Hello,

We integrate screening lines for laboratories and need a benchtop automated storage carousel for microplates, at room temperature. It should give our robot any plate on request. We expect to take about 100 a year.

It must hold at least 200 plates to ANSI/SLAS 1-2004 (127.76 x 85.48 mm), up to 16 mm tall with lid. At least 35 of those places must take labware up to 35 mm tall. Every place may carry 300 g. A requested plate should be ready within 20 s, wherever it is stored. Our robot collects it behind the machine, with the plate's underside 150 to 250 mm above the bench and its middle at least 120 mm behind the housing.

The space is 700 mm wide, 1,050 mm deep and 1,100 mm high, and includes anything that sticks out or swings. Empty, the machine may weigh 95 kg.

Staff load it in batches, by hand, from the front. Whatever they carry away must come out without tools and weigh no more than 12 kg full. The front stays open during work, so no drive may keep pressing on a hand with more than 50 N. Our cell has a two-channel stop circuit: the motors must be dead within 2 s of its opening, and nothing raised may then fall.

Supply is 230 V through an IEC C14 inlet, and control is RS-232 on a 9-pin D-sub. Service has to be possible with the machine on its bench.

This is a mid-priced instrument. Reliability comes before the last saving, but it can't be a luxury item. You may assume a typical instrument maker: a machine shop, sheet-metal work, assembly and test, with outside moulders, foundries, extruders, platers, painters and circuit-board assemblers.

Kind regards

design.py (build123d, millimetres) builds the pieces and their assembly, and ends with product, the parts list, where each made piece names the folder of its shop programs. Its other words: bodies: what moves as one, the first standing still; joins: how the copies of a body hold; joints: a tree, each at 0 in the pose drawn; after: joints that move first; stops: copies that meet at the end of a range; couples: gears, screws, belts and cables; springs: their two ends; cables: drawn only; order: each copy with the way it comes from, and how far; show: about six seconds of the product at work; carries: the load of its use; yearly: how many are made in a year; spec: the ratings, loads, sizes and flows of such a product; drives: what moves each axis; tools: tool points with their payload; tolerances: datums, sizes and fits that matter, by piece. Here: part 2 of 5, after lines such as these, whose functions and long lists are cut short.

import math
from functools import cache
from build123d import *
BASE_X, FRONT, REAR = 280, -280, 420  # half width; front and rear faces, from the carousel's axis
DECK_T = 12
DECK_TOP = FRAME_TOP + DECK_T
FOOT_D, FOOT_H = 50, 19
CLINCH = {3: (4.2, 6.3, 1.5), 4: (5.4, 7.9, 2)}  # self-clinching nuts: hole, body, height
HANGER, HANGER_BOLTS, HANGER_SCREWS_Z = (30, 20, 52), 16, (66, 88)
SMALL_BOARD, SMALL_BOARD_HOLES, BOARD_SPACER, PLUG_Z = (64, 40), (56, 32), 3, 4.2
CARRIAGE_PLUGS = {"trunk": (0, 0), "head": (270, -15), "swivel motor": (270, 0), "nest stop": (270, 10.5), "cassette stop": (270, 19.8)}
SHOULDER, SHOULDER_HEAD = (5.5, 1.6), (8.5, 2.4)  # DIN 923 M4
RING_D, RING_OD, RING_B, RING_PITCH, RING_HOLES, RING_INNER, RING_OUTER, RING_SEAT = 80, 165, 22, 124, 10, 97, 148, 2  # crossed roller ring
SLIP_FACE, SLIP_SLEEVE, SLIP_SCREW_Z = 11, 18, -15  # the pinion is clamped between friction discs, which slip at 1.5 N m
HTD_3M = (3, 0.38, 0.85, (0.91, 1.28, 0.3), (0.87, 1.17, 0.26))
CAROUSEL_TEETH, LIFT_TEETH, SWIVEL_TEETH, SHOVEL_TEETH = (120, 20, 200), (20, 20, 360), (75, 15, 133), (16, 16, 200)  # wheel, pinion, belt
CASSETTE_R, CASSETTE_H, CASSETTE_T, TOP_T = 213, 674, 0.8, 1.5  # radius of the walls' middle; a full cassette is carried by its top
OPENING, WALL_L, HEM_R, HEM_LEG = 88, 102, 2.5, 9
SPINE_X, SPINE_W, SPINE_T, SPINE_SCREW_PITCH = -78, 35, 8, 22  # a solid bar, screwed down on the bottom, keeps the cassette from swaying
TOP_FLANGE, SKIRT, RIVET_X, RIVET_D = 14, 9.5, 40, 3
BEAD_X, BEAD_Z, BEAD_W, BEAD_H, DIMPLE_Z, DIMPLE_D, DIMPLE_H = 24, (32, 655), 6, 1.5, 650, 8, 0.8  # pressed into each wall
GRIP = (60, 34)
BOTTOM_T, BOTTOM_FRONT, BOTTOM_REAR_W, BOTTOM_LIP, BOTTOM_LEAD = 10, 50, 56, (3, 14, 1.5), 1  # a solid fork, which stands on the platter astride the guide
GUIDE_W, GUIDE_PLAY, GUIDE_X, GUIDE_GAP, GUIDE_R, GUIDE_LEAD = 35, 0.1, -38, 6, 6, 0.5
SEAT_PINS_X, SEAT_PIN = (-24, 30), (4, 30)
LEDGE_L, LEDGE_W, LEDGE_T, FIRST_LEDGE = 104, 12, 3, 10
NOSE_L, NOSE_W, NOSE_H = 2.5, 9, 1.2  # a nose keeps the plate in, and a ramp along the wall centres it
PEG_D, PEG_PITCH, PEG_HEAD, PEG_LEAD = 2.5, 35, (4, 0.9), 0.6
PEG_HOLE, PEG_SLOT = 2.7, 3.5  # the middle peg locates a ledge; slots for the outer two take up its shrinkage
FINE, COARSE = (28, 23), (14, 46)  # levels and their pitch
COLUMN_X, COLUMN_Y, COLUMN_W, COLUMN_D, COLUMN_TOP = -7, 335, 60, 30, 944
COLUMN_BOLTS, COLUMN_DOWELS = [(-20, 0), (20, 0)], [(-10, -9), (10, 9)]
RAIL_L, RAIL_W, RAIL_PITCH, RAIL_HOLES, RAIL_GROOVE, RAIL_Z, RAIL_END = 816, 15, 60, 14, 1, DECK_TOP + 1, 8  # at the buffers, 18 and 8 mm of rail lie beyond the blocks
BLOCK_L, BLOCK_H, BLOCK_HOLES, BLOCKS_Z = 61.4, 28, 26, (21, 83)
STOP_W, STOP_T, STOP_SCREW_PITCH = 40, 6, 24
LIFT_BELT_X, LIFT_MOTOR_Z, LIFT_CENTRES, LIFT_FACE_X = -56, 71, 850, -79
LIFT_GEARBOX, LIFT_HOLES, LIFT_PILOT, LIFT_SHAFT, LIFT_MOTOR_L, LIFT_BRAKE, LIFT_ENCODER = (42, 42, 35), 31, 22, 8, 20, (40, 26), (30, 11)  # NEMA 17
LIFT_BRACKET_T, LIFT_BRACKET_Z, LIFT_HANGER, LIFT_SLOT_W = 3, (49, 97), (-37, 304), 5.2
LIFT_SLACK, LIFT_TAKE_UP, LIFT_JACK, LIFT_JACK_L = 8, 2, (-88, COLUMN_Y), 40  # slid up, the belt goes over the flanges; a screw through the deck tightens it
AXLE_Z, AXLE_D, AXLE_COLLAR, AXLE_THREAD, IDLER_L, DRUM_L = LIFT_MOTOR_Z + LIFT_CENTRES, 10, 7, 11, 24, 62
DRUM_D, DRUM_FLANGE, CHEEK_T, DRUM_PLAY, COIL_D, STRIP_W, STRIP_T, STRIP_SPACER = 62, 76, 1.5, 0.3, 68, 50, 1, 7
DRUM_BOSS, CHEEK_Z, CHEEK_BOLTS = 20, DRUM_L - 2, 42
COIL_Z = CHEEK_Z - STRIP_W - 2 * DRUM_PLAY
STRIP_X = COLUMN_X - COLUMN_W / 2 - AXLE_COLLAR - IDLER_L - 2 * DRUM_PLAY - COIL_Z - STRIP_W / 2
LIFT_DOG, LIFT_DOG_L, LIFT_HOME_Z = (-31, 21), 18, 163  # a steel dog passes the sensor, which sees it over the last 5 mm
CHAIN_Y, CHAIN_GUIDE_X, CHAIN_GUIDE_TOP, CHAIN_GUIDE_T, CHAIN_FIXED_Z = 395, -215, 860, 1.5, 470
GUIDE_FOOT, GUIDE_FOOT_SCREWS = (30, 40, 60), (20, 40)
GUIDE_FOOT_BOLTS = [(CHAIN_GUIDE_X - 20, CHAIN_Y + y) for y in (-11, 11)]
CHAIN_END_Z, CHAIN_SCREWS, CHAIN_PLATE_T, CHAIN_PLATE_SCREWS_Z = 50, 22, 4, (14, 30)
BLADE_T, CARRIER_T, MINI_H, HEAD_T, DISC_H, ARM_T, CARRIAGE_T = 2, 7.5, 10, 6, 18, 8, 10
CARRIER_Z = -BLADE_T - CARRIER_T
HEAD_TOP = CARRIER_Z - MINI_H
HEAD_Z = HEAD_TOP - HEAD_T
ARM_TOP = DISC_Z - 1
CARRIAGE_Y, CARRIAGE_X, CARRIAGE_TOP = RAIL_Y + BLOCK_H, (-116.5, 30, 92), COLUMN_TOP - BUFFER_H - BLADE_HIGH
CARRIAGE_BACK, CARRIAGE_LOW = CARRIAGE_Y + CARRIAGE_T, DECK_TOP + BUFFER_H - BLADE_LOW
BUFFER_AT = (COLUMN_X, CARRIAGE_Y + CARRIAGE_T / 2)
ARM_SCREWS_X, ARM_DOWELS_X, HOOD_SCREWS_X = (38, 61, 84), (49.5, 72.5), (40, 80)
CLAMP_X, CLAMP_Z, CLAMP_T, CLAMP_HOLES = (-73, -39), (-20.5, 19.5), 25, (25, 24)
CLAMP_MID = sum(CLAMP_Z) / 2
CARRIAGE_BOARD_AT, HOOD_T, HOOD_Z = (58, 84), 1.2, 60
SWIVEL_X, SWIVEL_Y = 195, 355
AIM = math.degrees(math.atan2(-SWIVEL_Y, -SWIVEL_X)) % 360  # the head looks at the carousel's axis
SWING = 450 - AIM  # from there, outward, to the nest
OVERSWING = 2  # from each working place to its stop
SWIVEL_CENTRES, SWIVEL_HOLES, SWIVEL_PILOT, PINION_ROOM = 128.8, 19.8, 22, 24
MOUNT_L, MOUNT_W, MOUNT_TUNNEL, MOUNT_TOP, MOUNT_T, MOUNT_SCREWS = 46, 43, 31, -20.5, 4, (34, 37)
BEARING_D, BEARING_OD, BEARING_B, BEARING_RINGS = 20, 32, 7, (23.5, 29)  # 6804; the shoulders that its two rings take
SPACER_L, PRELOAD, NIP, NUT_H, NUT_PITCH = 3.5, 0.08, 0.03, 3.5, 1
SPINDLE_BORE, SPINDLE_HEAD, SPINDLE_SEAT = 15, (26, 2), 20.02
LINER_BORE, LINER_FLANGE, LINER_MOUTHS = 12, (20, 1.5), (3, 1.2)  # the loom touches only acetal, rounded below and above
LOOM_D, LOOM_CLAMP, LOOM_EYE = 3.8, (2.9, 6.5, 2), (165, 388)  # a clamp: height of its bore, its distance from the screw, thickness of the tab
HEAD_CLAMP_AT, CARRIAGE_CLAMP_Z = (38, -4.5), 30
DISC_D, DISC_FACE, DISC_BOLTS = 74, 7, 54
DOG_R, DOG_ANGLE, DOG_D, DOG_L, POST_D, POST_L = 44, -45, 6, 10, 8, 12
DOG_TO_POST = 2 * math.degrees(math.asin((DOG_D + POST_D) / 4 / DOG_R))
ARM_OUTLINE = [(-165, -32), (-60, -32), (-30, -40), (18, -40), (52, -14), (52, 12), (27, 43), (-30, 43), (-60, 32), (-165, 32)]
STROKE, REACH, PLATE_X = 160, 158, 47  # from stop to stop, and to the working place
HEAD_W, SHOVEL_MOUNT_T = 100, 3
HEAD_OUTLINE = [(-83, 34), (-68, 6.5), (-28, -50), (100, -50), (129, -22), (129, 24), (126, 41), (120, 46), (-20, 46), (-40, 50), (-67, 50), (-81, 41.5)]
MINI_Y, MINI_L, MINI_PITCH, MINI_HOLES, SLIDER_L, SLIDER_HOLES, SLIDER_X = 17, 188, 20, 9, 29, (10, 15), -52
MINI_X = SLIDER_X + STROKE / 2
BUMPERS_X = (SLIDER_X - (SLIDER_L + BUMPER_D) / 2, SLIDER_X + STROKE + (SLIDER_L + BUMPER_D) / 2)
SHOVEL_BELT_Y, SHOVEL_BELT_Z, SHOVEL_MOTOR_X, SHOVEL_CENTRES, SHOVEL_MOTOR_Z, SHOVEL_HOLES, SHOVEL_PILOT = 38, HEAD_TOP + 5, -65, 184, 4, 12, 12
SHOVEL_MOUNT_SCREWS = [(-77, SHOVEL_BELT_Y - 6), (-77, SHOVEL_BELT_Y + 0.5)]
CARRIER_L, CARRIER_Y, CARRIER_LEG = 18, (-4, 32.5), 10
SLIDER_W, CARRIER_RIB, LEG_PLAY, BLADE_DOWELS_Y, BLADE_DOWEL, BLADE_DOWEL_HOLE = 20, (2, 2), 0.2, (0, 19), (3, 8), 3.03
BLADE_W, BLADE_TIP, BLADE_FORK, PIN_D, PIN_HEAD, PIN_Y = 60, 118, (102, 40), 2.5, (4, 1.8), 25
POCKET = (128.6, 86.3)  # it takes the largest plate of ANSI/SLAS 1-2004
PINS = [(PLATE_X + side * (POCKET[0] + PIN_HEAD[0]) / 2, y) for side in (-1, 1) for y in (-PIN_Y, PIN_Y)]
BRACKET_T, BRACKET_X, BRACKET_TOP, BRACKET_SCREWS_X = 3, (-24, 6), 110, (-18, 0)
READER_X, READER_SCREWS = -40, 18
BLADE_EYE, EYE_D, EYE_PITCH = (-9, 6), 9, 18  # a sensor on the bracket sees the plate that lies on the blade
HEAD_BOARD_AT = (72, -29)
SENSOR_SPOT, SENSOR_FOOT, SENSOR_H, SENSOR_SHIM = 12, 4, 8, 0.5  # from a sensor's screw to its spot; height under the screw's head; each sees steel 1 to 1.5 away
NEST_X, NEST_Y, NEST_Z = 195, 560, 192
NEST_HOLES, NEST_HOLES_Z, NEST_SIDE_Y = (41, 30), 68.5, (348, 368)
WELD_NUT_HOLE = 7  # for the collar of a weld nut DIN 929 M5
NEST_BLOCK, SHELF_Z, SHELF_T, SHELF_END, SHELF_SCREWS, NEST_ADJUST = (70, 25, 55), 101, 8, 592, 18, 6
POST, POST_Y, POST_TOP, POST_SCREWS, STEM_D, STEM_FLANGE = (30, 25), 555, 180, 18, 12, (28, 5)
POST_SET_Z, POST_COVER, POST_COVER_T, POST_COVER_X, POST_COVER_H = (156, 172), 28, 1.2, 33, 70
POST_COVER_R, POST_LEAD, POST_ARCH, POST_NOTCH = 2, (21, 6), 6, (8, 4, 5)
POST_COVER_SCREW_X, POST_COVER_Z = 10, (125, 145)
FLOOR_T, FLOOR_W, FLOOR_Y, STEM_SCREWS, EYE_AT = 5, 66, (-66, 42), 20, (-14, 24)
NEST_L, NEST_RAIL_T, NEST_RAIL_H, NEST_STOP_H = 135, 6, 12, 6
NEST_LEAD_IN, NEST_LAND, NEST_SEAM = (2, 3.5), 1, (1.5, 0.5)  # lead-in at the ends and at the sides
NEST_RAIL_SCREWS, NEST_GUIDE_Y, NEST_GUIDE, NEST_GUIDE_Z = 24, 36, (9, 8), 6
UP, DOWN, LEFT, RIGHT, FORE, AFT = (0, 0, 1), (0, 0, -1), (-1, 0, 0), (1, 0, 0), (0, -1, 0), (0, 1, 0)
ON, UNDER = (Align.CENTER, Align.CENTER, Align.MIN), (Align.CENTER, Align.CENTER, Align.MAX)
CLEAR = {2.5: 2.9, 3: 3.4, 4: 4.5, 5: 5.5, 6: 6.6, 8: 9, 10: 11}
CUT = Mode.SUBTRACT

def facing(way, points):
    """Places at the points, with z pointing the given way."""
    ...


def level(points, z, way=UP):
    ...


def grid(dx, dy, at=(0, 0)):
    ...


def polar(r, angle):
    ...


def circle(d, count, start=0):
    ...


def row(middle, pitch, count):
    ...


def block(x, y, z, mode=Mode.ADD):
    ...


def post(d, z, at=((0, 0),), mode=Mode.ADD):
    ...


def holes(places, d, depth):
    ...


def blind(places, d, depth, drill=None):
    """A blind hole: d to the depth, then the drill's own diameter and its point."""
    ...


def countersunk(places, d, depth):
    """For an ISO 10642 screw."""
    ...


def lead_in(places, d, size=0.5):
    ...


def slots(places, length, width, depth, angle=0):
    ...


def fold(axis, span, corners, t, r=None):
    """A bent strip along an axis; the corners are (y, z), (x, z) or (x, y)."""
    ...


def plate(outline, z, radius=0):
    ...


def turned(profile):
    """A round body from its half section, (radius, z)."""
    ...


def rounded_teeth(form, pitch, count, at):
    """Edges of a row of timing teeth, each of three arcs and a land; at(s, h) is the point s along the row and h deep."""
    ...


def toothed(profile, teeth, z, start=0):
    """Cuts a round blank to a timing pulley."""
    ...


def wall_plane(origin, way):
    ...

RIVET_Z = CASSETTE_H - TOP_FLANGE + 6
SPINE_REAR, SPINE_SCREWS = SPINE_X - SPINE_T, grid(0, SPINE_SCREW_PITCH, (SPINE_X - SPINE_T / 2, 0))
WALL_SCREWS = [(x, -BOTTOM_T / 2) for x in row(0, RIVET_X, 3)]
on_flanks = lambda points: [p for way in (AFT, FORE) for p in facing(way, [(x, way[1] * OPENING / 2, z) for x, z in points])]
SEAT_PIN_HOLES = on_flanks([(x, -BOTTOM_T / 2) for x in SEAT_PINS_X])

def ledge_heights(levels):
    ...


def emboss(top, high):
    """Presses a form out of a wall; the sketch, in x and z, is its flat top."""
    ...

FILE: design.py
def cassette_wall(levels):
    """The inner face lies on y = 0; the same wall serves right and left."""
    t, x = CASSETTE_T, WALL_L / 2 - HEM_R - CASSETTE_T
    with BuildPart() as wall:
        with BuildSketch():  # an open hem stiffens each edge
            with Locations((0, HEM_R + t)):
                SlotOverall(WALL_L, 2 * (HEM_R + t))
                SlotOverall(WALL_L - 2 * t, 2 * HEM_R, mode=CUT)
            with Locations((0, 2 * HEM_R + t)):
                Rectangle(2 * (x - HEM_LEG), 4 * t, mode=CUT)
        extrude(amount=CASSETTE_H - TOP_FLANGE - 1)
        block((0.5 - x, x - 0.5), (0, t), (-SKIRT, CASSETTE_H - 1))
        with BuildSketch(mode=Mode.PRIVATE) as beads:
            with Locations(*grid(2 * BEAD_X, 0, (0, sum(BEAD_Z) / 2))):
                SlotOverall(BEAD_Z[1] - BEAD_Z[0], BEAD_W, rotation=90)
        emboss(beads.sketch, BEAD_H)
        with BuildSketch(mode=Mode.PRIVATE) as dimple:
            with Locations((0, DIMPLE_Z)):
                Circle(DIMPLE_D / 2)
        emboss(dimple.sketch, DIMPLE_H)
        pegs = [z - LEDGE_T / 2 for z in ledge_heights(levels)]
        holes(facing(FORE, [(0, 0, z) for z in pegs]), PEG_HOLE, t)
        slots([wall_plane((u, 0, z), FORE) for u in (-PEG_PITCH, PEG_PITCH) for z in pegs], PEG_SLOT, PEG_HOLE, t)
        holes(facing(FORE, [(u, 0, RIVET_Z) for u in (-RIVET_X, RIVET_X)]), RIVET_D + 0.25, t)
        holes(facing(FORE, [(u, 0, z) for u, z in WALL_SCREWS]), CLEAR[3], t)
    return wall.part


def make_fine_wall():
    return cassette_wall(FINE)


def make_coarse_wall():
    return cassette_wall(COARSE)


def make_cassette_top():
    """Its top face lies on z = 0."""
    t, y = TOP_T, OPENING / 2
    half = [(SPINE_REAR - 1, SPINE_W / 2 + 2), (-WALL_L / 2, y - 2 * t - 0.5), (WALL_L / 2 - 1, y - 2 * t - 0.5)]
    with BuildPart() as top:
        fold("x", (4 - WALL_L / 2, WALL_L / 2 - 1), [(y, -TOP_FLANGE), (y, 0), (-y, 0), (-y, -TOP_FLANGE)], t)
        plate([(u, -v) for u, v in half] + half[::-1], (-t, 0))
        slots([Pos(-5, 0)], *GRIP, t)
        holes(on_flanks([(x, RIVET_Z - CASSETTE_H) for x in (-RIVET_X, RIVET_X)]), RIVET_D + 0.25, t)
        holes(level(SPINE_SCREWS, 0), CLEAR[4], t)
    return top.part


def make_cassette_bottom():
    y, (long, wide, high) = OPENING / 2, BOTTOM_LIP
    half = [(SPINE_REAR - 2, BOTTOM_REAR_W / 2), (-WALL_L / 2, y), (BOTTOM_FRONT, y), (BOTTOM_FRONT, GUIDE_W / 2), (GUIDE_X - GUIDE_GAP, GUIDE_W / 2)]
    with BuildPart() as bottom:
        with BuildSketch() as fork:
            Polygon(*[(u, -v) for u, v in half], *half[::-1], align=None)
            fillet([v for v in fork.vertices() if abs(v.X - half[-1][0]) < 1], GUIDE_R)
        extrude(amount=BOTTOM_T, dir=DOWN)
        chamfer(bottom.edges().group_by(Axis.Z)[0], BOTTOM_LEAD)
        for side in (-1, 1):
            block((BOTTOM_FRONT - long, BOTTOM_FRONT), (side * (y - wide), side * y), (0, high))
        countersunk(level(SPINE_SCREWS, -BOTTOM_T, DOWN), 4, BOTTOM_T)
        holes(SEAT_PIN_HOLES, SEAT_PIN[0] - 0.02, (OPENING - GUIDE_W) / 2)
        blind(on_flanks(WALL_SCREWS), 3, 8)
    return bottom.part


def make_cassette_spine():
    high = CASSETTE_H - TOP_T
    with BuildPart() as spine:
        block((SPINE_REAR, SPINE_X), (-SPINE_W / 2, SPINE_W / 2), (0, high))
        blind(level(SPINE_SCREWS, 0, DOWN) + level(SPINE_SCREWS, high), 4, 11.5)
    return spine.part


def make_ledge(staked=True):
    """As staked through the right wall; as moulded, the pegs are straight, with a lead-in."""
    (head_d, head_h), front, top = PEG_HEAD, LEDGE_L / 2, LEDGE_T / 2
    with BuildPart() as ledge:
        with BuildSketch() as strip:
            Rectangle(LEDGE_L, LEDGE_W, align=(Align.CENTER, Align.MAX))
            chamfer(strip.vertices().group_by(Axis.Y)[0].sort_by(Axis.X)[0], 2)
        extrude(amount=top, both=True)
        with BuildSketch(Plane.YZ):
            Polygon((0, top), (0, top + NOSE_H), ((POCKET[1] - OPENING) / 2, top), align=None)
        extrude(amount=front, both=True)
        with BuildSketch(Plane.XZ.offset(LEDGE_W - NOSE_W)):
            Polygon((front, -top), (front + NOSE_L, -top), (front + NOSE_L, top - 0.5), (front + 1, top + NOSE_H), (front + 0.2, top + NOSE_H), (front, top), align=None)
        extrude(amount=NOSE_W)
        with Locations(*facing(AFT, [(x, 0, 0) for x in row(0, PEG_PITCH, 3)])):
            shank = CASSETTE_T + (0 if staked else head_h * (head_d / PEG_D) ** 2 - 0.6 * PEG_LEAD)
            Cylinder(PEG_D / 2, shank, align=ON)
            with Locations((0, 0, shank)):
                Cylinder(head_d / 2, head_h, align=ON) if staked else Cone(PEG_D / 2, PEG_D / 2 - PEG_LEAD, PEG_LEAD, align=ON)
    return ledge.part


def make_left_ledge(staked=True):
    return make_ledge(staked).mirror(Plane.YZ)


# ---------------------------------------------------------------- lift
RAIL_SCREWS_Z = [RAIL_Z + RAIL_END + RAIL_PITCH * k for k in range(RAIL_HOLES)]
STOP_SCREWS = grid(STOP_SCREW_PITCH, 0)
AXLE_END = AXLE_COLLAR + IDLER_L + DRUM_L + 2 * DRUM_PLAY
AXLE_PROFILE = [(0, 0.5 - COLUMN_W), (AXLE_D / 2 - 0.515, 0.5 - COLUMN_W), (AXLE_D / 2 - 0.015, 1 - COLUMN_W), (AXLE_D / 2 - 0.015, 0), (7, 0), (7, AXLE_COLLAR), (AXLE_D / 2 - 0.01, AXLE_COLLAR),
                (AXLE_D / 2 - 0.01, AXLE_END + 3), (AXLE_D / 2 - 0.51, AXLE_END + 3.5), (0, AXLE_END + 3.5)]
AXLE_GROOVE = (9.6, AXLE_END - 0.1, AXLE_END + 1)  # DIN 471
DRUM_PROFILE = [(AXLE_D / 2 + 0.05, 0), (9, 0), (9, COIL_Z - 2), (DRUM_FLANGE / 2, COIL_Z - 2), (DRUM_FLANGE / 2, COIL_Z), (DRUM_D / 2, COIL_Z), (DRUM_D / 2, CHEEK_Z - 0.8), (DRUM_D / 2 - 0.8, CHEEK_Z),
                (DRUM_BOSS / 2, CHEEK_Z), (DRUM_BOSS / 2, DRUM_L), (AXLE_D / 2 + 0.05, DRUM_L)]
CLAMP_SCREWS = grid(*CLAMP_HOLES, (LIFT_BELT_X, CLAMP_MID))
BLOCK_SCREWS = [p for z in BLOCKS_Z for p in grid(BLOCK_HOLES, BLOCK_HOLES, (COLUMN_X, z))]
CARRIAGE_BOARD_SCREWS = grid(*SMALL_BOARD_HOLES, CARRIAGE_BOARD_AT)
CHAIN_PLATE_HOLES = [(CHAIN_Y - CARRIAGE_Y - CARRIAGE_T / 2, z - CHAIN_END_Z) for z in CHAIN_PLATE_SCREWS_Z]
MOTOR_LEAD_HOLE, MOTOR_LEAD_D = (CARRIAGE_BOARD_AT[0], 42), 14
LOOM_X = CARRIAGE_BOARD_AT[0] - CARRIAGE_PLUGS["head"][1]
CARRIAGE_CLAMP_AT = (LOOM_X + LOOM_CLAMP[1], CARRIAGE_CLAMP_Z)


def groove(d, low, high):
    with BuildSketch(Plane.XY.offset(low)) as ring:
        Circle(2 * d)
        Circle(d / 2, mode=CUT)
    extrude(ring.sketch, amount=high - low, mode=CUT)


def make_column():
    floor, high = COLUMN_D / 2 - RAIL_GROOVE, COLUMN_TOP - DECK_TOP
    with BuildPart() as column:
        Box(COLUMN_W, COLUMN_D, high, align=ON)
        block((-RAIL_W / 2 - 0.03, RAIL_W / 2 + 0.03), (floor, COLUMN_D), (0, high), CUT)  # the rail's seat
        blind(facing(AFT, [(0, floor, z - DECK_TOP) for z in RAIL_SCREWS_Z]), 4, 9)
        blind(level(STOP_SCREWS, high), 5, 11.5)
        blind(facing(AFT, [(LIFT_DOG[0] - COLUMN_X, COLUMN_D / 2, LIFT_HOME_Z - DECK_TOP)]), 3, 8)
        blind(level(COLUMN_BOLTS, 0, DOWN), 8, 20)
        blind(level(COLUMN_DOWELS, 0, DOWN), 5.02, 10, 4.8)
        holes(facing(RIGHT, [(COLUMN_W / 2, 0, AXLE_Z - DECK_TOP)]), AXLE_D + 0.02, COLUMN_W)
        lead_in(facing(LEFT, [(-COLUMN_W / 2, 0, AXLE_Z - DECK_TOP)]), AXLE_D + 0.02)
    return column.part


def make_stop_plate():
    x, buffer_y = STOP_W / 2, BUFFER_AT[1] - COLUMN_Y
    with BuildPart() as stop:
        plate([(-x, -COLUMN_D / 2), (x, -COLUMN_D / 2), (x, buffer_y + 10), (-x, buffer_y + 10)], (0, STOP_T), 3)
        holes(level(STOP_SCREWS, STOP_T), CLEAR[5], STOP_T)
        holes(level([(0, buffer_y)], STOP_T), 4, STOP_T)
    return stop.part


def make_head_axle():
    with BuildPart() as axle:
        turned(AXLE_PROFILE)
        groove(*AXLE_GROOVE)
        blind(level([(0, 0)], AXLE_PROFILE[0][1], DOWN), 5, AXLE_THREAD)
    return axle.part


def make_spring_drum():
    with BuildPart() as drum:
        turned(DRUM_PROFILE)
        blind(level(circle(CHEEK_BOLTS, 3), CHEEK_Z), 3, 9.5)
    return drum.part


def make_drum_cheek():
    with BuildPart() as cheek:
        post(DRUM_FLANGE, (0, CHEEK_T))
        post(DRUM_BOSS + 0.5, (0, CHEEK_T), mode=CUT)
        holes(level(circle(CHEEK_BOLTS, 3), CHEEK_T), CLEAR[3], CHEEK_T)
    return cheek.part


def make_lift_bracket():
    t, (x, y), slide = LIFT_BRACKET_T, LIFT_HANGER, LIFT_SLACK + LIFT_TAKE_UP
    face = lambda points: facing(RIGHT, [(LIFT_FACE_X + t, u, z) for u, z in points])
    with BuildPart() as bracket:
        fold("z", LIFT_BRACKET_Z, [(LIFT_FACE_X, COLUMN_Y + LIFT_GEARBOX[0] / 2 + 1), (LIFT_FACE_X, y), (x + 8, y)], t)
        holes(face([(COLUMN_Y, LIFT_MOTOR_Z)]), LIFT_PILOT + 0.2, t)
        holes(face(grid(LIFT_HOLES, LIFT_HOLES, (COLUMN_Y, LIFT_MOTOR_Z))), CLEAR[3], t)
        slots([wall_plane((x, y + t, z + LIFT_TAKE_UP - slide / 2), AFT) for z in HANGER_SCREWS_Z], LIFT_SLOT_W + slide, LIFT_SLOT_W, t, 90)  # close slots in line keep the pinion level
    return bracket.part


GUIDE_FOOT_HOLES = facing(RIGHT, [(0, y, z) for y, z in grid(*GUIDE_FOOT_SCREWS, (0, GUIDE_FOOT[2] / 2 + 2))])


def make_guide_foot():
    thick, wide, high = GUIDE_FOOT
    with BuildPart() as foot:
        block((-thick, 0), (-wide / 2, wide / 2), (0, high))
        holes(level([(x - CHAIN_GUIDE_X, y - CHAIN_Y) for x, y in GUIDE_FOOT_BOLTS], high), CLEAR[6], high)
        blind(GUIDE_FOOT_HOLES, 4, 9.5)
    return foot.part


def make_chain_guide():
    t, high = CHAIN_GUIDE_T, CHAIN_GUIDE_TOP - DECK_TOP
    with BuildPart() as guide:
        fold("z", (3, high), [(16, 20), (0, 20), (0, -20), (16, -20)], t)
        holes([p * Pos(0, 0, t) for p in GUIDE_FOOT_HOLES], CLEAR[4], t)
        holes(facing(LEFT, [(0, y, CHAIN_FIXED_Z - DECK_TOP) for y in row(0, CHAIN_SCREWS, 2)]), CLEAR[3], t)
    return guide.part


def make_carriage_plate():
    left, lug, right = CARRIAGE_X
    back = lambda points: facing(AFT, [(x, CARRIAGE_T, z) for x, z in points])
    with BuildPart() as carriage:
        with BuildSketch(Plane.XZ) as outline:
            Polygon((left, CARRIAGE_LOW), (lug, CARRIAGE_LOW), (lug, ARM_TOP), (right, ARM_TOP), (right, CARRIAGE_TOP), (-35, CARRIAGE_TOP), (-75, 64), (left, 64), align=None)
            fillet([v for v in outline.vertices() if abs(v.Y - ARM_TOP) > 1], 6)
            with Locations(MOTOR_LEAD_HOLE):
                Circle(MOTOR_LEAD_D / 2, mode=CUT)
        extrude(amount=CARRIAGE_T, dir=AFT)
        holes(back(BLOCK_SCREWS + CLAMP_SCREWS), CLEAR[4], CARRIAGE_T)
        holes(back(CARRIAGE_BOARD_SCREWS + [LIFT_DOG, CARRIAGE_CLAMP_AT]), 3, CARRIAGE_T)
        blind(facing(LEFT, [(left, CARRIAGE_T / 2, z) for z in CHAIN_PLATE_SCREWS_Z]), 4, 8)
        holes(back([(STRIP_X, CLAMP_MID)]), 4, CARRIAGE_T)  # the balance spring hooks on here
        blind(level([(x, CARRIAGE_T / 2) for x in ARM_SCREWS_X], ARM_TOP, DOWN), 5, 13)
        blind(level([(x, CARRIAGE_T / 2) for x in ARM_DOWELS_X], ARM_TOP, DOWN), 4.02, 8, 3.8)
        blind(level([(x, CARRIAGE_T / 2) for x in HOOD_SCREWS_X], CARRIAGE_TOP), 3, 8)
    return carriage.part


def make_chain_plate():
    """It lies on the carriage plate's edge, so that both ends of the chain have their pins along y."""
    t, edge, low, high = CHAIN_PLATE_T, CARRIAGE_Y - CHAIN_Y, CHAIN_PLATE_SCREWS_Z[0] - CHAIN_END_Z - 7, 12
    with BuildPart() as chain:
        plate([(-15, high), (-15, -high), (-edge - CARRIAGE_T - 2, low), (-edge, low), (-edge, high)], (-t, 0), 2)
        holes(level(grid(CHAIN_SCREWS, 0), 0), 3, t)
        holes(level(CHAIN_PLATE_HOLES, 0), CLEAR[4], t)
    return chain.part


def make_clamp_block():
    with BuildPart() as clamp:
        block(CLAMP_X, (-CLAMP_T, 0), CLAMP_Z)
        holes(facing(AFT, [(x, 0, z) for x, z in CLAMP_SCREWS]), CLEAR[4], CLAMP_T)
    return clamp.part


def make_hood():
    t, top = HOOD_T, CARRIAGE_TOP + HOOD_T
    left, right, front, rear = 32, CARRIAGE_X[2] + 2 * t + 1, SWIVEL_Y - 25, CARRIAGE_BACK + 22
    with BuildPart() as hood:
        fold("x", (left, right - 2 * t - 0.5), [(rear, HOOD_Z), (rear, top), (front, top), (front, HOOD_Z)], t)
        fold("y", (front + 2 * t + 0.5, rear - 2 * t - 0.5), [(right, HOOD_Z), (right, top), (left, top)], t)
        holes(level([(x, CARRIAGE_Y + CARRIAGE_T / 2) for x in HOOD_SCREWS_X], top), CLEAR[3], t)
    return hood.part


# ---------------------------------------------------------------- swivel: origin on its axis
DOG_START = AIM + DOG_ANGLE
STOP_POSTS = [polar(DOG_R, DOG_START - OVERSWING - DOG_TO_POST), polar(DOG_R, DOG_START + SWING + OVERSWING + DOG_TO_POST)]
SWIVEL_SENSORS = [Pos(*polar(DOG_R, DOG_START + 2.5)) * Pos(-SENSOR_SPOT, 0), Rot(0, 0, DOG_START + SWING - 2.5) * Pos(DOG_R, -SENSOR_SPOT) * Rot(0, 0, 90)]
ARM_EDGE_Y = CARRIAGE_Y + CARRIAGE_T / 2 - SWIVEL_Y
ARM_LEAD_HOLES = [(-80, -6), (43, -6)]
BEARINGS_Z, SEAT_END = (SPACER_L, 2 * SPACER_L + BEARING_B + PRELOAD), 2 * (SPACER_L + BEARING_B)  # over the arm
SPINDLE_TOP, SPINDLE_NECK = SEAT_END + NUT_H + 0.2, SPINDLE_HEAD[1] - ARM_T
SPINDLE_GROOVE = (18.5, SEAT_END - 2.5, SEAT_END - 0.5)  # relief of the thread M20 x 1
SPINDLE_PROFILE = [(SPINDLE_BORE / 2, 0.5 - ARM_T), (SPINDLE_BORE / 2 + 0.5, -ARM_T), (SPINDLE_HEAD[0] / 2, -ARM_T), (SPINDLE_HEAD[0] / 2, SPINDLE_NECK), (SPINDLE_SEAT / 2 + 0.02, SPINDLE_NECK), (SPINDLE_SEAT / 2 + 0.02, -1),
                   (BEARING_D / 2 + 0.004, -0.5), (BEARING_D / 2 + 0.004, SPINDLE_GROOVE[1]), (BEARING_D / 2, SPINDLE_GROOVE[2]), (BEARING_D / 2, SPINDLE_TOP - 0.6), (BEARING_D / 2 - 0.6, SPINDLE_TOP), (SPINDLE_BORE / 2, SPINDLE_TOP)]
DISC_PROFILE = [(BEARING_RINGS[1] / 2, 0), (DISC_D / 2, 0), (DISC_D / 2, DISC_H), (BEARING_OD / 2 + 0.495, DISC_H), (BEARING_OD / 2 - 0.005, DISC_H - 0.5), (BEARING_OD / 2 - 0.005, SPACER_L - 1), (BEARING_RINGS[1] / 2, SPACER_L - 1)]

ring_profile = lambda bore, d, length: [(bore / 2, 0), (d / 2, 0), (d / 2, length), (bore / 2, length)]
INNER_SPACER_PROFILE, OUTER_SPACER_PROFILE = ring_profile(BEARING_D + 0.1, BEARING_RINGS[0], SPACER_L), ring_profile(BEARING_RINGS[1], BEARING_OD - 0.1, SPACER_L + PRELOAD)
LINER_Z = (-ARM_T - LINER_FLANGE[1], SPINDLE_TOP + 0.8)


def make_arm():
    with BuildPart() as arm:
        plate(ARM_OUTLINE, (-ARM_T, 0), 3)
        post(SPINDLE_SEAT, (-ARM_T, 0), mode=CUT)
        post(SPINDLE_HEAD[0] + 0.4, (-ARM_T, SPINDLE_NECK), mode=CUT)
        lead_in(level([(0, 0)], SPINDLE_NECK, DOWN), SPINDLE_SEAT)
        post(PINION_ROOM, (-ARM_T, 0), [(-SWIVEL_CENTRES, 0)], CUT)
        post(9, (-ARM_T, 0), ARM_LEAD_HOLES, CUT)
        holes(level([(x - SWIVEL_X, ARM_EDGE_Y) for x in ARM_SCREWS_X], 0), CLEAR[5], ARM_T)
        holes(level([(x - SWIVEL_X, ARM_EDGE_Y) for x in ARM_DOWELS_X], 0), 3.98, ARM_T)
        slots([Pos(*p) for p in grid(*MOUNT_SCREWS, (-SWIVEL_CENTRES, 0))], CLEAR[3] + 3, CLEAR[3], ARM_T)  # they tighten the belt
        holes(level(STOP_POSTS, 0), 4, ARM_T)
        holes(SWIVEL_SENSORS, 3, ARM_T)
    return arm.part


def make_swivel_mount():
    high = MOUNT_TOP - ARM_TOP
    with BuildPart() as mount:
        Box(MOUNT_L, MOUNT_W, high, align=ON)
        Box(MOUNT_L, MOUNT_TUNNEL, high - MOUNT_T, align=ON, mode=CUT)
        post(SWIVEL_PILOT + 0.1, (0, high), mode=CUT)
        holes(level(grid(SWIVEL_HOLES, SWIVEL_HOLES), high), CLEAR[3], MOUNT_T)
        blind(level(grid(*MOUNT_SCREWS), 0, DOWN), 3, 9)
    return mount.part


def make_spindle():
    with BuildPart() as spindle:
        turned(SPINDLE_PROFILE)
        groove(*SPINDLE_GROOVE)
    return spindle.part


def make_inner_spacer():
    with BuildPart() as spacer:
        turned(INNER_SPACER_PROFILE)
    return spacer.part


def make_outer_spacer():
    with BuildPart() as spacer:
        turned(OUTER_SPACER_PROFILE)
    return spacer.part


def liner_section():
    (low, high), bore, r, flange = LINER_Z, LINER_BORE / 2, SPINDLE_BORE / 2 + 0.05, LINER_FLANGE[0] / 2
    with BuildSketch(mode=Mode.PRIVATE) as section:
        Polygon((bore, low), (flange, low), (flange, -ARM_T), (r, -ARM_T), (r, high - 1), (r - 0.3, high), (bore, high), align=None)
        for end, radius in zip((0, -1), LINER_MOUTHS):
            fillet(section.vertices().group_by(Axis.Y)[end].sort_by(Axis.X)[0], radius)
    return section.sketch


def make_spindle_liner():
    with BuildPart() as liner:
        revolve(Plane.XZ * liner_section(), axis=Axis.Z)
    return liner.part


def make_swivel_disc():
    with BuildPart() as disc:
        turned(DISC_PROFILE)
        toothed(HTD_3M, SWIVEL_TEETH[0], (0, DISC_FACE), -AIM)
        blind(level(circle(DISC_BOLTS, 4), DISC_H), 4, 7.5)
    return disc.part


# ---------------------------------------------------------------- head
MINI_SCREWS = [(x, MINI_Y) for x in row(MINI_X, MINI_PITCH, MINI_HOLES)]
BUMPERS = [(x, MINI_Y) for x in BUMPERS_X]
SHOVEL_IDLER = (SHOVEL_MOTOR_X + SHOVEL_CENTRES, SHOVEL_BELT_Y)
SHOVEL_SENSORS = [Pos(SLIDER_X - 5 + SENSOR_SPOT, 0) * Rot(0, 0, 180), Pos(SLIDER_X + STROKE + 5 - SENSOR_SPOT, 0)]
HEAD_BOARD_SCREWS = grid(*SMALL_BOARD_HOLES, HEAD_BOARD_AT)
BRACKET_SCREWS = facing(FORE, [(x, -HEAD_W / 2, HEAD_TOP - HEAD_T / 2) for x in BRACKET_SCREWS_X])
BLADE_SCREWS, BLADE_DOWELS = grid(*SLIDER_HOLES, (SLIDER_X, MINI_Y)), [(SLIDER_X, y) for y in BLADE_DOWELS_Y]
BLADE_EYE_PLACE = wall_plane((BLADE_EYE[0], -HEAD_W / 2 - BRACKET_T, BLADE_EYE[1]), FORE)
JAW_SCREW_Z = CARRIER_Z + CARRIER_T / 2
PIN_PROFILE = [(0, -BLADE_T), (PIN_D / 2 - 0.18, -BLADE_T), (PIN_D / 2 + 0.02, 0.2 - BLADE_T), (PIN_D / 2 + 0.02, 0), (PIN_HEAD[0] / 2, 0), (PIN_HEAD[0] / 2, 0.3), (0.5, PIN_HEAD[1]), (0, PIN_HEAD[1])]


def make_head_plate():
    top = lambda points: level(points, HEAD_TOP)
    with BuildPart() as head:
        plate(HEAD_OUTLINE, (HEAD_Z, HEAD_TOP), 4)
        post(BEARING_RINGS[1], (HEAD_Z, HEAD_TOP), mode=CUT)
        post(BEARING_OD, (HEAD_Z, ARM_TOP + SEAT_END + PRELOAD - NIP), mode=CUT)  # the upper bearing centres it
        lead_in(level([(0, 0)], HEAD_Z, DOWN), BEARING_OD)
        countersunk(top(circle(DISC_BOLTS, 4)), 4, HEAD_T)
        slots([Pos(x, y, HEAD_TOP) for x, y in SHOVEL_MOUNT_SCREWS], CLEAR[3] + 2, CLEAR[3], HEAD_T)  # they tighten the belt
        holes(top(MINI_SCREWS + BUMPERS + HEAD_BOARD_SCREWS + [SHOVEL_IDLER, HEAD_CLAMP_AT, polar(DOG_R, DOG_ANGLE)]) + [Pos(0, 0, HEAD_TOP) * s for s in SHOVEL_SENSORS], 3, HEAD_T)
        blind(BRACKET_SCREWS, 3, 7)
    return head.part


def make_shovel_mount():
    high = SHOVEL_MOTOR_Z - HEAD_TOP
    with BuildPart() as mount:
        plate([(-15.5, -9), (11, -9), (11, 10), (-5, 10), (-15.5, 4)], (0, high), 3)
        block((-8.5, 12), (-12, 12), (0, high - SHOVEL_MOUNT_T), CUT)
        post(SHOVEL_PILOT + 0.1, (0, high), mode=CUT)
        holes(level(grid(SHOVEL_HOLES, SHOVEL_HOLES), high), CLEAR[2.5], SHOVEL_MOUNT_T)
        blind(level([(x - SHOVEL_MOTOR_X, y - SHOVEL_BELT_Y) for x, y in SHOVEL_MOUNT_SCREWS], 0, DOWN), 3, 7)
    return mount.part


def make_carrier():
    half = SLIDER_W / 2
    with BuildPart() as carrier:
        block((-CARRIER_L / 2, CARRIER_L / 2), CARRIER_Y, (CARRIER_Z, -BLADE_T))  # of steel, as both end sensors look at its underside
        block((-CARRIER_L / 2, CARRIER_L / 2), (MINI_Y - half - CARRIER_RIB[0], MINI_Y - half), (CARRIER_Z - CARRIER_RIB[1], CARRIER_Z))
        block((-CARRIER_LEG / 2, CARRIER_LEG / 2), (MINI_Y + half + LEG_PLAY, CARRIER_Y[1]), (HEAD_TOP + 1.5, CARRIER_Z))  # the belt is clamped to this leg
        holes(level(grid(*SLIDER_HOLES, (0, MINI_Y)), -BLADE_T), CLEAR[3], CARRIER_T)
        holes(level([(0, y) for y in BLADE_DOWELS_Y], -BLADE_T), BLADE_DOWEL[0] - 0.02, CARRIER_T)
        blind(facing(AFT, [(0, CARRIER_Y[1], JAW_SCREW_Z)]), 3, 7)
    return carrier.part


def make_blade():
    tail, y, fork = SLIDER_X - CARRIER_L / 2, BLADE_W / 2, BLADE_FORK[1] / 2
    with BuildPart() as blade:
        plate([(tail, CARRIER_Y[0]), (tail + 14, -y), (BLADE_TIP, -y), (BLADE_TIP, -fork), (BLADE_FORK[0], -fork), (BLADE_FORK[0], fork), (BLADE_TIP, fork), (BLADE_TIP, y), (-20, y), (tail, y - 2)], (-BLADE_T, 0), 2)
        holes(level(BLADE_SCREWS, 0), CLEAR[3], BLADE_T)
        holes(level(BLADE_DOWELS, 0), BLADE_DOWEL_HOLE, BLADE_T)
        holes(level(PINS, 0), PIN_D, BLADE_T)
        lead_in(level(PINS, 0), PIN_D, 0.3)
    return blade.part


def make_blade_pin():
    with BuildPart() as pin:
        turned(PIN_PROFILE)
    return pin.part


def make_reader_bracket():
    t, y, top = BRACKET_T, HEAD_W / 2 + BRACKET_T, BRACKET_TOP
    with BuildPart() as bracket:
        fold("x", BRACKET_X, [(15, top), (-y, top), (-y, HEAD_Z - 1)], t)
        block((READER_X - 14, BRACKET_X[0]), (-15, 15), (top - t, top))  # the reader hangs from this tongue
        holes([p * Pos(0, 0, t) for p in BRACKET_SCREWS], CLEAR[3], t)
        holes(level(grid(0, READER_SCREWS, (READER_X, 0)), top), CLEAR[3], t)
        holes([BLADE_EYE_PLACE], EYE_D, t)
        holes([BLADE_EYE_PLACE * Pos(*p) for p in grid(EYE_PITCH, 0)], 3, t)
    return bracket.part


# ---------------------------------------------------------------- transfer nest
SHELF_TOP = SHELF_Z + SHELF_T
SHELF_SCREW_Y = REAR + NEST_BLOCK[1] / 2
STEM_PROFILE = [(0, -42), (STEM_D / 2 - 0.52, -42), (STEM_D / 2 - 0.02, -41.5), (STEM_D / 2 - 0.02, -STEM_FLANGE[1]), (STEM_FLANGE[0] / 2, -STEM_FLANGE[1]), (STEM_FLANGE[0] / 2, 0), (0, 0)]
EYE_SCREWS = grid(EYE_PITCH, 0, EYE_AT)
POST_COVER_SCREWS = facing(AFT, [(POST_COVER_SCREW_X, POST[1] / 2, z - SHELF_TOP) for z in POST_COVER_Z])


def make_nest_block():
    wide, thick, high = NEST_BLOCK
    top = SHELF_Z - NEST_HOLES_Z
    with BuildPart() as nest:
        block((-wide / 2, wide / 2), (top - high, top), (0, thick))
        slots([Pos(x, y, thick) for x, y in grid(*NEST_HOLES)], CLEAR[5] + NEST_ADJUST, CLEAR[5], thick)  # sideways adjustment
        blind(facing(AFT, [(x, top, thick / 2) for x in row(0, SHELF_SCREWS, 2)]), 5, 10)
    return nest.part


def make_nest_shelf():
    with BuildPart() as shelf:
        block((-NEST_BLOCK[0] / 2, NEST_BLOCK[0] / 2), (REAR + 3 - POST_Y, SHELF_END - POST_Y), (0, SHELF_T))
        slots([Pos(x, SHELF_SCREW_Y - POST_Y, SHELF_T) for x in row(0, SHELF_SCREWS, 2)], CLEAR[5] + NEST_ADJUST, CLEAR[5], SHELF_T, 90)  # lengthwise adjustment
        countersunk(level(grid(POST_SCREWS, 0), 0, DOWN), 5, SHELF_T)
    return shelf.part


def make_nest_post():
    high = POST_TOP - SHELF_TOP
    with BuildPart() as upright:
        Box(*POST, high, align=ON)
        blind(level([(0, 0)], high), STEM_D, 40, STEM_D - 0.2)
        lead_in(level([(0, 0)], high), STEM_D)
        blind(level(grid(POST_SCREWS, 0), 0, DOWN), 5, 10)
        holes(facing(LEFT, [(-POST[0] / 2, 0, z - SHELF_TOP) for z in POST_SET_Z]), 5, POST[0] / 2)  # they clamp height and angle
        blind(POST_COVER_SCREWS, 3, 5.5)
    return upright.part


def make_nest_stem():
    with BuildPart() as stem:
        turned(STEM_PROFILE)
        holes(level(grid(STEM_SCREWS, 0), 0), 3, STEM_FLANGE[1])
    return stem.part


def make_post_cover():
    t, x = POST_COVER_T, POST_COVER / 2
    with BuildPart() as cover:  # a channel, in which the sensor's lead comes down
        fold("z", (0, POST_COVER_H), [(-x, POST_COVER), (-x, 0), (x, 0), (x, POST_COVER)], t, POST_COVER_R)
        slots([wall_plane((-x, POST_COVER_X - POST_LEAD[0], 0), LEFT)], 2 * POST_LEAD[1] + POST_ARCH, POST_ARCH, t, 90)
        block(row(POST_NOTCH[0], POST_NOTCH[1], 2), (0, t), (POST_COVER_H - POST_NOTCH[2], POST_COVER_H), CUT)
        holes(facing(RIGHT, [(x, POST_COVER_X - POST_COVER_SCREW_X, z - SHELF_TOP) for z in POST_COVER_Z]), CLEAR[3], t)
    return cover.part


def make_nest_floor():
    with BuildPart() as floor:
        block((-FLOOR_W / 2, FLOOR_W / 2), FLOOR_Y, (0, FLOOR_T))
        post(EYE_D, (0, FLOOR_T), [EYE_AT], CUT)
        holes(level(EYE_SCREWS, FLOOR_T), 3, FLOOR_T)
        countersunk(level(grid(STEM_SCREWS, 0, (0, POST_Y - NEST_Y)), FLOOR_T), 3, FLOOR_T)
        for way in (LEFT, RIGHT):
            blind(facing(way, [(way[0] * FLOOR_W / 2, y, FLOOR_T / 2) for y in row(0, NEST_RAIL_SCREWS, 2)]), 3, 7)
    return floor.part


def make_nest_rail():
    top = NEST_RAIL_H + NEST_STOP_H
    half = [(NEST_L / 2, -1.5), (NEST_L / 2, top), (POCKET[0] / 2 + NEST_LEAD_IN[0], top), (POCKET[0] / 2, NEST_RAIL_H + NEST_LAND), (POCKET[0] / 2, NEST_RAIL_H)]
    with BuildPart() as rail:
        with BuildSketch(Plane.YZ):  # an end stop with a lead-in at each end
            Polygon(*half, *[(-y, z) for y, z in half[::-1]], align=None)
            with Locations(*grid(POCKET[0] - 3, 0, (0, NEST_RAIL_H))):  # corner reliefs
                Circle(1.5, mode=CUT)
        extrude(amount=NEST_RAIL_T, dir=RIGHT)
        holes(facing(LEFT, [(0, y, FLOOR_T / 2) for y in row(0, NEST_RAIL_SCREWS, 2)]), CLEAR[3], NEST_RAIL_T)
        holes(facing(LEFT, [(0, y, NEST_GUIDE_Z) for y in (-NEST_GUIDE_Y, NEST_GUIDE_Y)]), 3, NEST_RAIL_T)
        block((NEST_RAIL_T - NEST_SEAM[1], NEST_RAIL_T), row(0, NEST_SEAM[0], 2), (-1.5, NEST_RAIL_H), CUT)
    return rail.part


def make_nest_guide():
    wide, long = NEST_GUIDE
    face, top = (POCKET[1] - FLOOR_W) / 2 - NEST_RAIL_T, NEST_RAIL_H + NEST_STOP_H
    with BuildPart() as guide:
        with BuildSketch(Plane.XZ):
            Polygon((0, 1), (wide, 1), (wide, top), (face + NEST_LEAD_IN[1], top), (face, NEST_RAIL_H + NEST_LAND), (face, NEST_RAIL_H - 0.5), (0, NEST_RAIL_H - 0.5), align=None)
        extrude(amount=long / 2, both=True)
        holes(facing(LEFT, [(0, 0, NEST_GUIDE_Z)]), CLEAR[3], wide)
    return guide.part


# ---------------------------------------------------------------- standard parts
def shank(d, length, head):
    tip = min(0.12 * d, 0.6)
    turned([(0, -length), (d / 2 - tip, -length), (d / 2, tip - length), *head])


def socket(across, top, depth):
    with BuildSketch(Plane.XY.offset(top)) as key:
        RegularPolygon(across / 2, 6, major_radius=False)
    extrude(key.sketch, amount=-depth, mode=CUT)


@cache
def cap_screw(d, length):
    head, key = {2.5: (4.5, 2), 3: (5.5, 2.5), 4: (7, 3), 5: (8.5, 4), 6: (10, 5), 8: (13, 6)}[d]
    with BuildPart() as screw:
        shank(d, length, [(d / 2, 0), (head / 2, 0), (head / 2, 0.9 * d), (0.45 * head, d), (0, d)])
        socket(key, d, 0.55 * d)
    return screw.part


@cache
def button_screw(d, length):
    r, high = 0.95 * d, 0.55 * d
    with BuildPart() as screw:
        shank(d, length, [(d / 2, 0), (r, 0), (r, 0.15 * high), (0.91 * r, 0.4 * high), (0.7 * r, 0.75 * high), (0.41 * r, high), (0, high)])
        socket({3: 2, 4: 2.5, 5: 3}[d], high, 0.6 * high)
    return screw.part


@cache
def sunk_screw(d, length):
    with BuildPart() as screw:
        shank(d, length, [(d / 2, -0.62 * d), (1.12 * d, 0), (0, 0)])
        socket({3: 2, 4: 2.5, 5: 3}[d], 0, 0.44 * d)
    return screw.part


def hexagon(across, z):
    with BuildSketch(Plane.XY.offset(z[0])) as flats:
        RegularPolygon(across / 2, 6, major_radius=False)
    extrude(flats.sketch, amount=z[1] - z[0])


def make_shoulder_screw():
    (d, length), (head, high) = SHOULDER, SHOULDER_HEAD
    with BuildPart() as screw:
        shank(4, 6, [(2, 0), (d / 2, 0), (d / 2, length), (head / 2, length), (head / 2, length + high - 0.5), (head / 2 - 0.5, length + high), (0, length + high)])
        block((-head, head), (-0.5, 0.5), (length + high / 2, length + high), CUT)
    return screw.part


def hex_screw(d, length, across):
    with BuildPart() as screw:
        shank(d, length, [(d / 2, 0), (0, 0)])
        hexagon(across, (0, 0.7 * d))
    return screw.part


def make_jack_screw():
    with BuildPart() as screw:
        shank(3, 6, [(1.5, 0), (0, 0)])
        hexagon(4.8, (0, 4.8))
        post(2.8, (0.8, 4.8), mode=CUT)  # 4-40 UNC, for the plug's screws
    return screw.part


@cache
def set_screw(d, length):
    with BuildPart() as screw:
        shank(d, length, [(d / 2, 0), (0, 0)])
        socket(d / 2, 0, 0.39 * length)
    return screw.part


@cache
def nut(d, across, high):
    with BuildPart() as plain:
        hexagon(across, (0, high))
        post(d, (0, high), mode=CUT)
    return plain.part


@cache
def locking_nut(d, across, high):
    with BuildPart() as locking:
        hexagon(across, (0, 0.8 * d))
        turned([(0, 0.8 * d), (0.47 * across, 0.8 * d), (0.4 * across, high), (0, high)])
        post(d, (0, high), mode=CUT)
    return locking.part


def make_weld_nut():
    with BuildPart() as weld:
        hexagon(10, (0, 3.3))
        post(WELD_NUT_HOLE - 0.1, (-0.7, 0))
        post(5, (-0.7, 3.3), mode=CUT)
    return weld.part


def make_spindle_nut():
    face = BEARING_RINGS[0] / 2
    with BuildPart() as thin:
        turned([(BEARING_D / 2, 0), (face, 0), (face + 2.3, 0.8), (face + 2.3, NUT_H - 0.8), (face, NUT_H), (BEARING_D / 2, NUT_H)])
        with BuildSketch():
            RegularPolygon(12, 6, major_radius=False)
        extrude(amount=NUT_H, mode=Mode.INTERSECT)
    return thin.part


def make_earth_nut():
    with BuildPart() as earth:  # with its captive toothed washer
        post(8, (0, 0.8))
        hexagon(7, (0.8, 4))
        post(4, (0, 4), mode=CUT)
    return earth.part


def clinch_nut(d):
    hole, body, high = CLINCH[d]
    with BuildPart() as clinch:
        turned([(d / 2, -0.9), (hole / 2, -0.9), (hole / 2, 0), (body / 2, 0), (body / 2, high), (d / 2, high)])
    return clinch.part


@cache
def sleeve(bore, d, length):
    """Washer, spacer, bush or ring, on z = 0."""
    with BuildPart() as ring:
        post(d, (0, length))
        post(bore, (0, length), mode=CUT)
    return ring.part


def race(bore, d, inner):
    """One ring of a ball bearing, its seat's corners broken."""
    seat, other, edge = (bore / 2, d / 2, 0.3) if inner else (d / 2, bore / 2, -0.3)
    with BuildPart() as ring:
        turned([(other, 0), (seat + edge, 0), (seat, 0.3), (seat, BEARING_B - 0.3), (seat + edge, BEARING_B), (other, BEARING_B)])
    return ring.part


@cache
def dowel(d, length):
    with BuildPart() as pin:
        turned([(0, 0), (0.4 * d, 0), (d / 2, 0.1 * d), (d / 2, length - 0.1 * d), (0.4 * d, length), (0, length)])
    return pin.part


def make_rivet():
    grip = CASSETTE_T + TOP_T
    with BuildPart() as rivet:
        with BuildSketch(Plane.XZ):
            with BuildLine():
                Polyline((2.62, 0), (RIVET_D / 2, 0), (RIVET_D / 2, -grip), (2.62, -grip))
                ThreePointArc((2.62, -grip), (1.6, -grip - 1.3), (0, -grip - 1.8))
                Line((0, -grip - 1.8), (0, 1.8))
                ThreePointArc((0, 1.8), (1.6, 1.3), (2.62, 0))
            make_face()
        revolve(axis=Axis.Z)
    return rivet.part


def stud(d, length):
    with BuildPart() as threaded:
        turned([(0, 0), (d / 2, 0), (d / 2, length - 0.12 * d), (0.38 * d, length), (0, length)])
    return threaded.part


def bush(hole, bore, flange):
    """Snap-in cable bush with six fingers; its flange lies on z = 0."""
    with BuildPart() as liner:
        turned([(bore / 2, -DECK_T - 2), (hole / 2 - 0.4, -DECK_T - 2), (hole / 2 + 0.4, -DECK_T), (hole / 2 - 0.1, -DECK_T), (hole / 2 - 0.1, 0), (flange / 2, 0), (flange / 2, 1.5), (bore / 2 + 0.5, 1.5), (bore / 2, 1)])
        with Locations(*[Location((0, 0, -1), (0, 0, angle)) for angle in (0, 60, 120)]):
            Box(flange, 1.2, DECK_T + 2, align=UNDER, mode=CUT)
    return liner.part


def make_grommet():
    t = POST_COVER_T
    with BuildPart() as grommet:
        turned([(2, 1.5), (4.5, 1.5), (4.5, 0), (3, 0), (3, -t), (4.5, -t), (4.5, -t - 1.5), (2, -t - 1.5)])
    return grommet.part


def cable_clip(bore, high, wide):
    """Its base lies on z = 0, the cable runs along x."""
    eye = Location((0, 0, high), (0, 90, 0))
    with BuildPart() as clip:
        Box(12, wide, 1, align=ON)
        Box(5, bore / 2, high, align=ON)
        with Locations(eye):
            Cylinder(bore / 2 + 1.2, 5)
            Cylinder(bore / 2, 5, mode=CUT)
        split(bisect_by=Plane.XY)  # the adhesive face is flat, also under a low eye
    return clip.part


def make_loom_clamp():
    """P-clip: its screw stands at the origin, the cable runs along x."""
    high, away, tab = LOOM_CLAMP
    with BuildPart() as clamp:
        block((-3.5, 3.5), (-3.5, away), (0, tab))
        with Locations(Location((0, away, high), (0, 90, 0))):
            Cylinder(high, 7)
            Cylinder(LOOM_D / 2, 7, mode=CUT)
        post(3.2, (0, tab), mode=CUT)
    return clamp.part


def make_ring_terminal():
    with BuildPart() as tag:
        post(8, (0, 0.8))
        block((0, 8), (-2, 2), (0, 0.8))
        block((7, 15), (-2.5, 2.5), (0, 4.5))
        post(4.3, (0, 0.8), mode=CUT)
    return tag.part


def circlip(bore, wide, lug, t):
    """DIN 471, as it sits in its groove."""
    with BuildPart() as clip:
        with BuildSketch():
            with Locations((0, 0.2 * wide)):
                Circle(bore / 2 + 0.8 * wide)
            with Locations((0, -bore / 2 - lug / 2 + 1)):
                RectangleRounded(2.6 * lug, lug + 1, 1)
            Circle(bore / 2, mode=CUT)
            Rectangle(0.8 * lug, 2 * bore, align=(Align.CENTER, Align.MAX), mode=CUT)
            with Locations(*grid(1.7 * lug, 0, (0, -bore / 2 - 0.4 * lug))):
                Circle(lug / 5, mode=CUT)
        extrude(amount=t)
    return clip.part


def make_foot_pad():
    with BuildPart() as pad:
        turned([(0, 0), (FOOT_D / 2 - 1, 0), (FOOT_D / 2, 1), (FOOT_D / 2, 7), (10, FOOT_H - 1), (7, FOOT_H), (5, FOOT_H), (5, 9), (0, 9)])
    return pad.part


def make_foot_stud():
    with BuildPart() as spindle:
        turned([(0, 9), (5, 9), (5, 64), (4, 65), (0, 65)])
        for side in (-1, 1):  # flats for an 8 mm spanner
            block((side * 4, side * 5), (-5, 5), (FOOT_H + 1, FOOT_H + 6), CUT)
    return spindle.part


# ---------------------------------------------------------------- bought drive parts
def make_outer_ring():
    p, v, middle = RING_PITCH / 2 + 0.05, 6.2, RING_B / 2
    with BuildPart() as ring:
        turned([(p, 0), (RING_OD / 2 - 1, 0), (RING_OD / 2, 1), (RING_OD / 2, RING_B - 0.5), (RING_OD / 2 - 0.5, RING_B), (p, RING_B), (p, middle + v), (p + v, middle), (p, middle - v)])
        holes(level(circle(RING_OUTER, RING_HOLES), 0, DOWN), CLEAR[5], RING_B)
        holes(level(circle(RING_OUTER, RING_HOLES), 0, DOWN), 9.5, 5.4)
    return ring.part


def make_inner_ring():
    p, v, middle = RING_PITCH / 2, 6.2, RING_B / 2
    with BuildPart() as ring:
        turned([(RING_D / 2 + 1, 0), (p, 0), (p, middle - v), (p + v, middle), (p, middle + v), (p, RING_B), (RING_D / 2 + 1, RING_B), (RING_D / 2, RING_B - 1), (RING_D / 2, 1)])
        holes(level(circle(RING_INNER, RING_HOLES), RING_B), 5, RING_B)
    return ring.part


def gearbox(size, pilot, shaft, square, thread):
    """Output face on z = 0, body below."""
    with BuildPart() as case:
        Box(*size, align=UNDER)
        chamfer(case.edges().filter_by(Axis.Z), 2)
        post(pilot, (0, 2))
        post(shaft + 0.06, (-14, 2), mode=CUT)
        post(shaft + 6, (-14, -8), mode=CUT)
        holes(level(grid(square, square), 0), thread, 2 * thread + 1)
    return case.part


def output_shaft(d, length):
    with BuildPart() as shaft:
        post(d, (-8, length))
        post(d + 5.9, (-13.95, -8.05))
        post(d, (-9, -7))
        block((d / 2 - 0.5, d), (-d, d), (3, length), CUT)
    return shaft.part


def stepper(side, length, *ends):
    """NEMA frame: flange on z = 0, body below; the ends are its brake and encoder, each a diameter and a length."""
    with BuildPart() as motor:
        for z, corner in (((-8, 0), 3), ((9 - length, -8), 7), ((-length, 9 - length), 3)):
            with BuildSketch(Plane.XY.offset(z[0])) as band:
                Rectangle(side, side)
                chamfer(band.vertices(), corner)
            extrude(amount=z[1] - z[0])
        for d, long in ends:
            post(d, (-length - long, -length))
            length += long
    return motor.part


def make_shovel_motor():
    with BuildPart() as motor:
        turned([(0, -67), (10.5, -67), (11, -66.5), (11, -57), (10.6, -57), (10.6, -56), (11, -56), (11, -26), (10.6, -26), (10.6, -25), (11, -25), (11, 0), (SHOVEL_PILOT / 2, 0), (SHOVEL_PILOT / 2, 2),
                (2.03, 2), (2.03, -8), (5, -8), (5, -14), (0, -14)])
        holes(level(grid(SHOVEL_HOLES, SHOVEL_HOLES), 0), 2.5, 4)
    return motor.part


def pulley(profile, teeth, face, flange, rim, bore, hub=(0, 0), screw=0, ways=(RIGHT,)):
    """Timing pulley, its teeth centred on z = 0; the hub lies below, with a set screw in each of the ways."""
    low = -face / 2 - rim
    with BuildPart() as wheel:
        post(flange, (-face / 2, face / 2))
        toothed(profile, teeth, (-face / 2, face / 2))
        post(flange, (low, -face / 2))
        post(flange, (face / 2, -low))
        if screw:
            post(hub[0], (low - hub[1], low))
            for way in ways:
                holes(facing(way, [(way[0] * hub[0] / 2, way[1] * hub[0] / 2, low - hub[1] / 2)]), screw, hub[0] / 2)
        post(bore, (low - hub[1], -low), mode=CUT)
    return wheel.part


def make_slip_hub():
    """Hub, friction discs, disc spring and ring nut of the slip clutch; the pinion's teeth are centred on z = 0."""
    z, r = SLIP_FACE / 2 + 1.5, SLIP_SLEEVE / 2 - 0.03
    with BuildPart() as hub:
        turned([(6, SLIP_SCREW_Z - 4), (12, SLIP_SCREW_Z - 4), (12, -z - 4), (15, -z - 4), (15, -z), (r, -z), (r, z), (15, z), (15, z + 3), (14, z + 3), (11, z + 5), (13, z + 5), (13, z + 10), (6, z + 10)])
        for way in (RIGHT, AFT):
            holes(facing(way, [(12 * way[0], 12 * way[1], SLIP_SCREW_Z)]), 4, 12)
    return hub.part


def idler_core(bore, d, length, wheel):
    """What stands still in an idler: inner rings and spacers."""
    with BuildPart() as core:
        post(d, (-length / 2, length / 2))
        post(d + 2, (-length / 2, -wheel / 2 - 0.05))
        post(d + 2, (wheel / 2 + 0.05, length / 2))
        post(bore, (-length / 2, length / 2), mode=CUT)
        lead_in(level([(0, 0)], -length / 2, DOWN), bore, 0.3)
    return core.part


def belt(profile, width, teeth, centres):
    """An endless belt round a wheel at the origin and a pinion on +x."""
    pitch, land, back, _, tooth = profile
    r1, r2 = (n * pitch / (2 * math.pi) for n in teeth[:2])
    a = math.asin((r1 - r2) / centres)
    wrap, run, rest = r1 * (math.pi / 2 + a), centres * math.cos(a), r2 * (math.pi / 2 - a)
    half = wrap + run + rest

    def at(s, h):  # s along the pitch line from behind the wheel, h outside it
        side, s = (1, abs(s)) if 0 <= s <= half else (-1, min(abs(s), 2 * half - s))
        if s < wrap:
            return -(r1 + h) * math.cos(s / r1), side * (r1 + h) * math.sin(s / r1)
        if s < wrap + run:
            return (r1 + h) * math.sin(a) + (s - wrap) * math.cos(a), side * ((r1 + h) * math.cos(a) - (s - wrap) * math.sin(a))
        return centres + (r2 + h) * math.cos((half - s) / r2), side * (r2 + h) * math.sin((half - s) / r2)

    inside = Wire(rounded_teeth(tooth, 2 * half / teeth[2], teeth[2], lambda s, h: at(s % (2 * half), -land - h)))
    top = [at(wrap, back), at(wrap + run, back)]
    bottom = [(x, -y) for x, y in top]
    with BuildPart() as loop:
        with BuildSketch():
            with BuildLine():
                Line(*top)
                ThreePointArc(top[1], at(half, back), bottom[1])
                Line(*bottom)
                ThreePointArc(bottom[0], at(0, back), top[0])
            make_face()
            add(Face(inside), mode=CUT)
        extrude(amount=width / 2, both=True)
    return loop.part


def rail_section(wide, high, length, play=0.0):
    w, n = wide / 2 + play, 0.39 * wide + play
    half = [(w, -play), (w, 0.45 * high), (n, 0.58 * high), (n, 0.68 * high), (w, 0.8 * high), (w, high + play)]
    with BuildPart() as bar:
        with BuildSketch(Plane.YZ):
            Polygon(*half, *[(-y, z) for y, z in half[::-1]], align=None)
        extrude(amount=length / 2, both=True)
    return bar.part


def profile_rail(wide, high, length, screws, hole, head, sink):
    with BuildPart() as rail:
        add(rail_section(wide, high, length))
        places = level([(x, 0) for x in screws], high)
        holes(places, hole, high)
        holes(places, head, sink)
    return rail.part
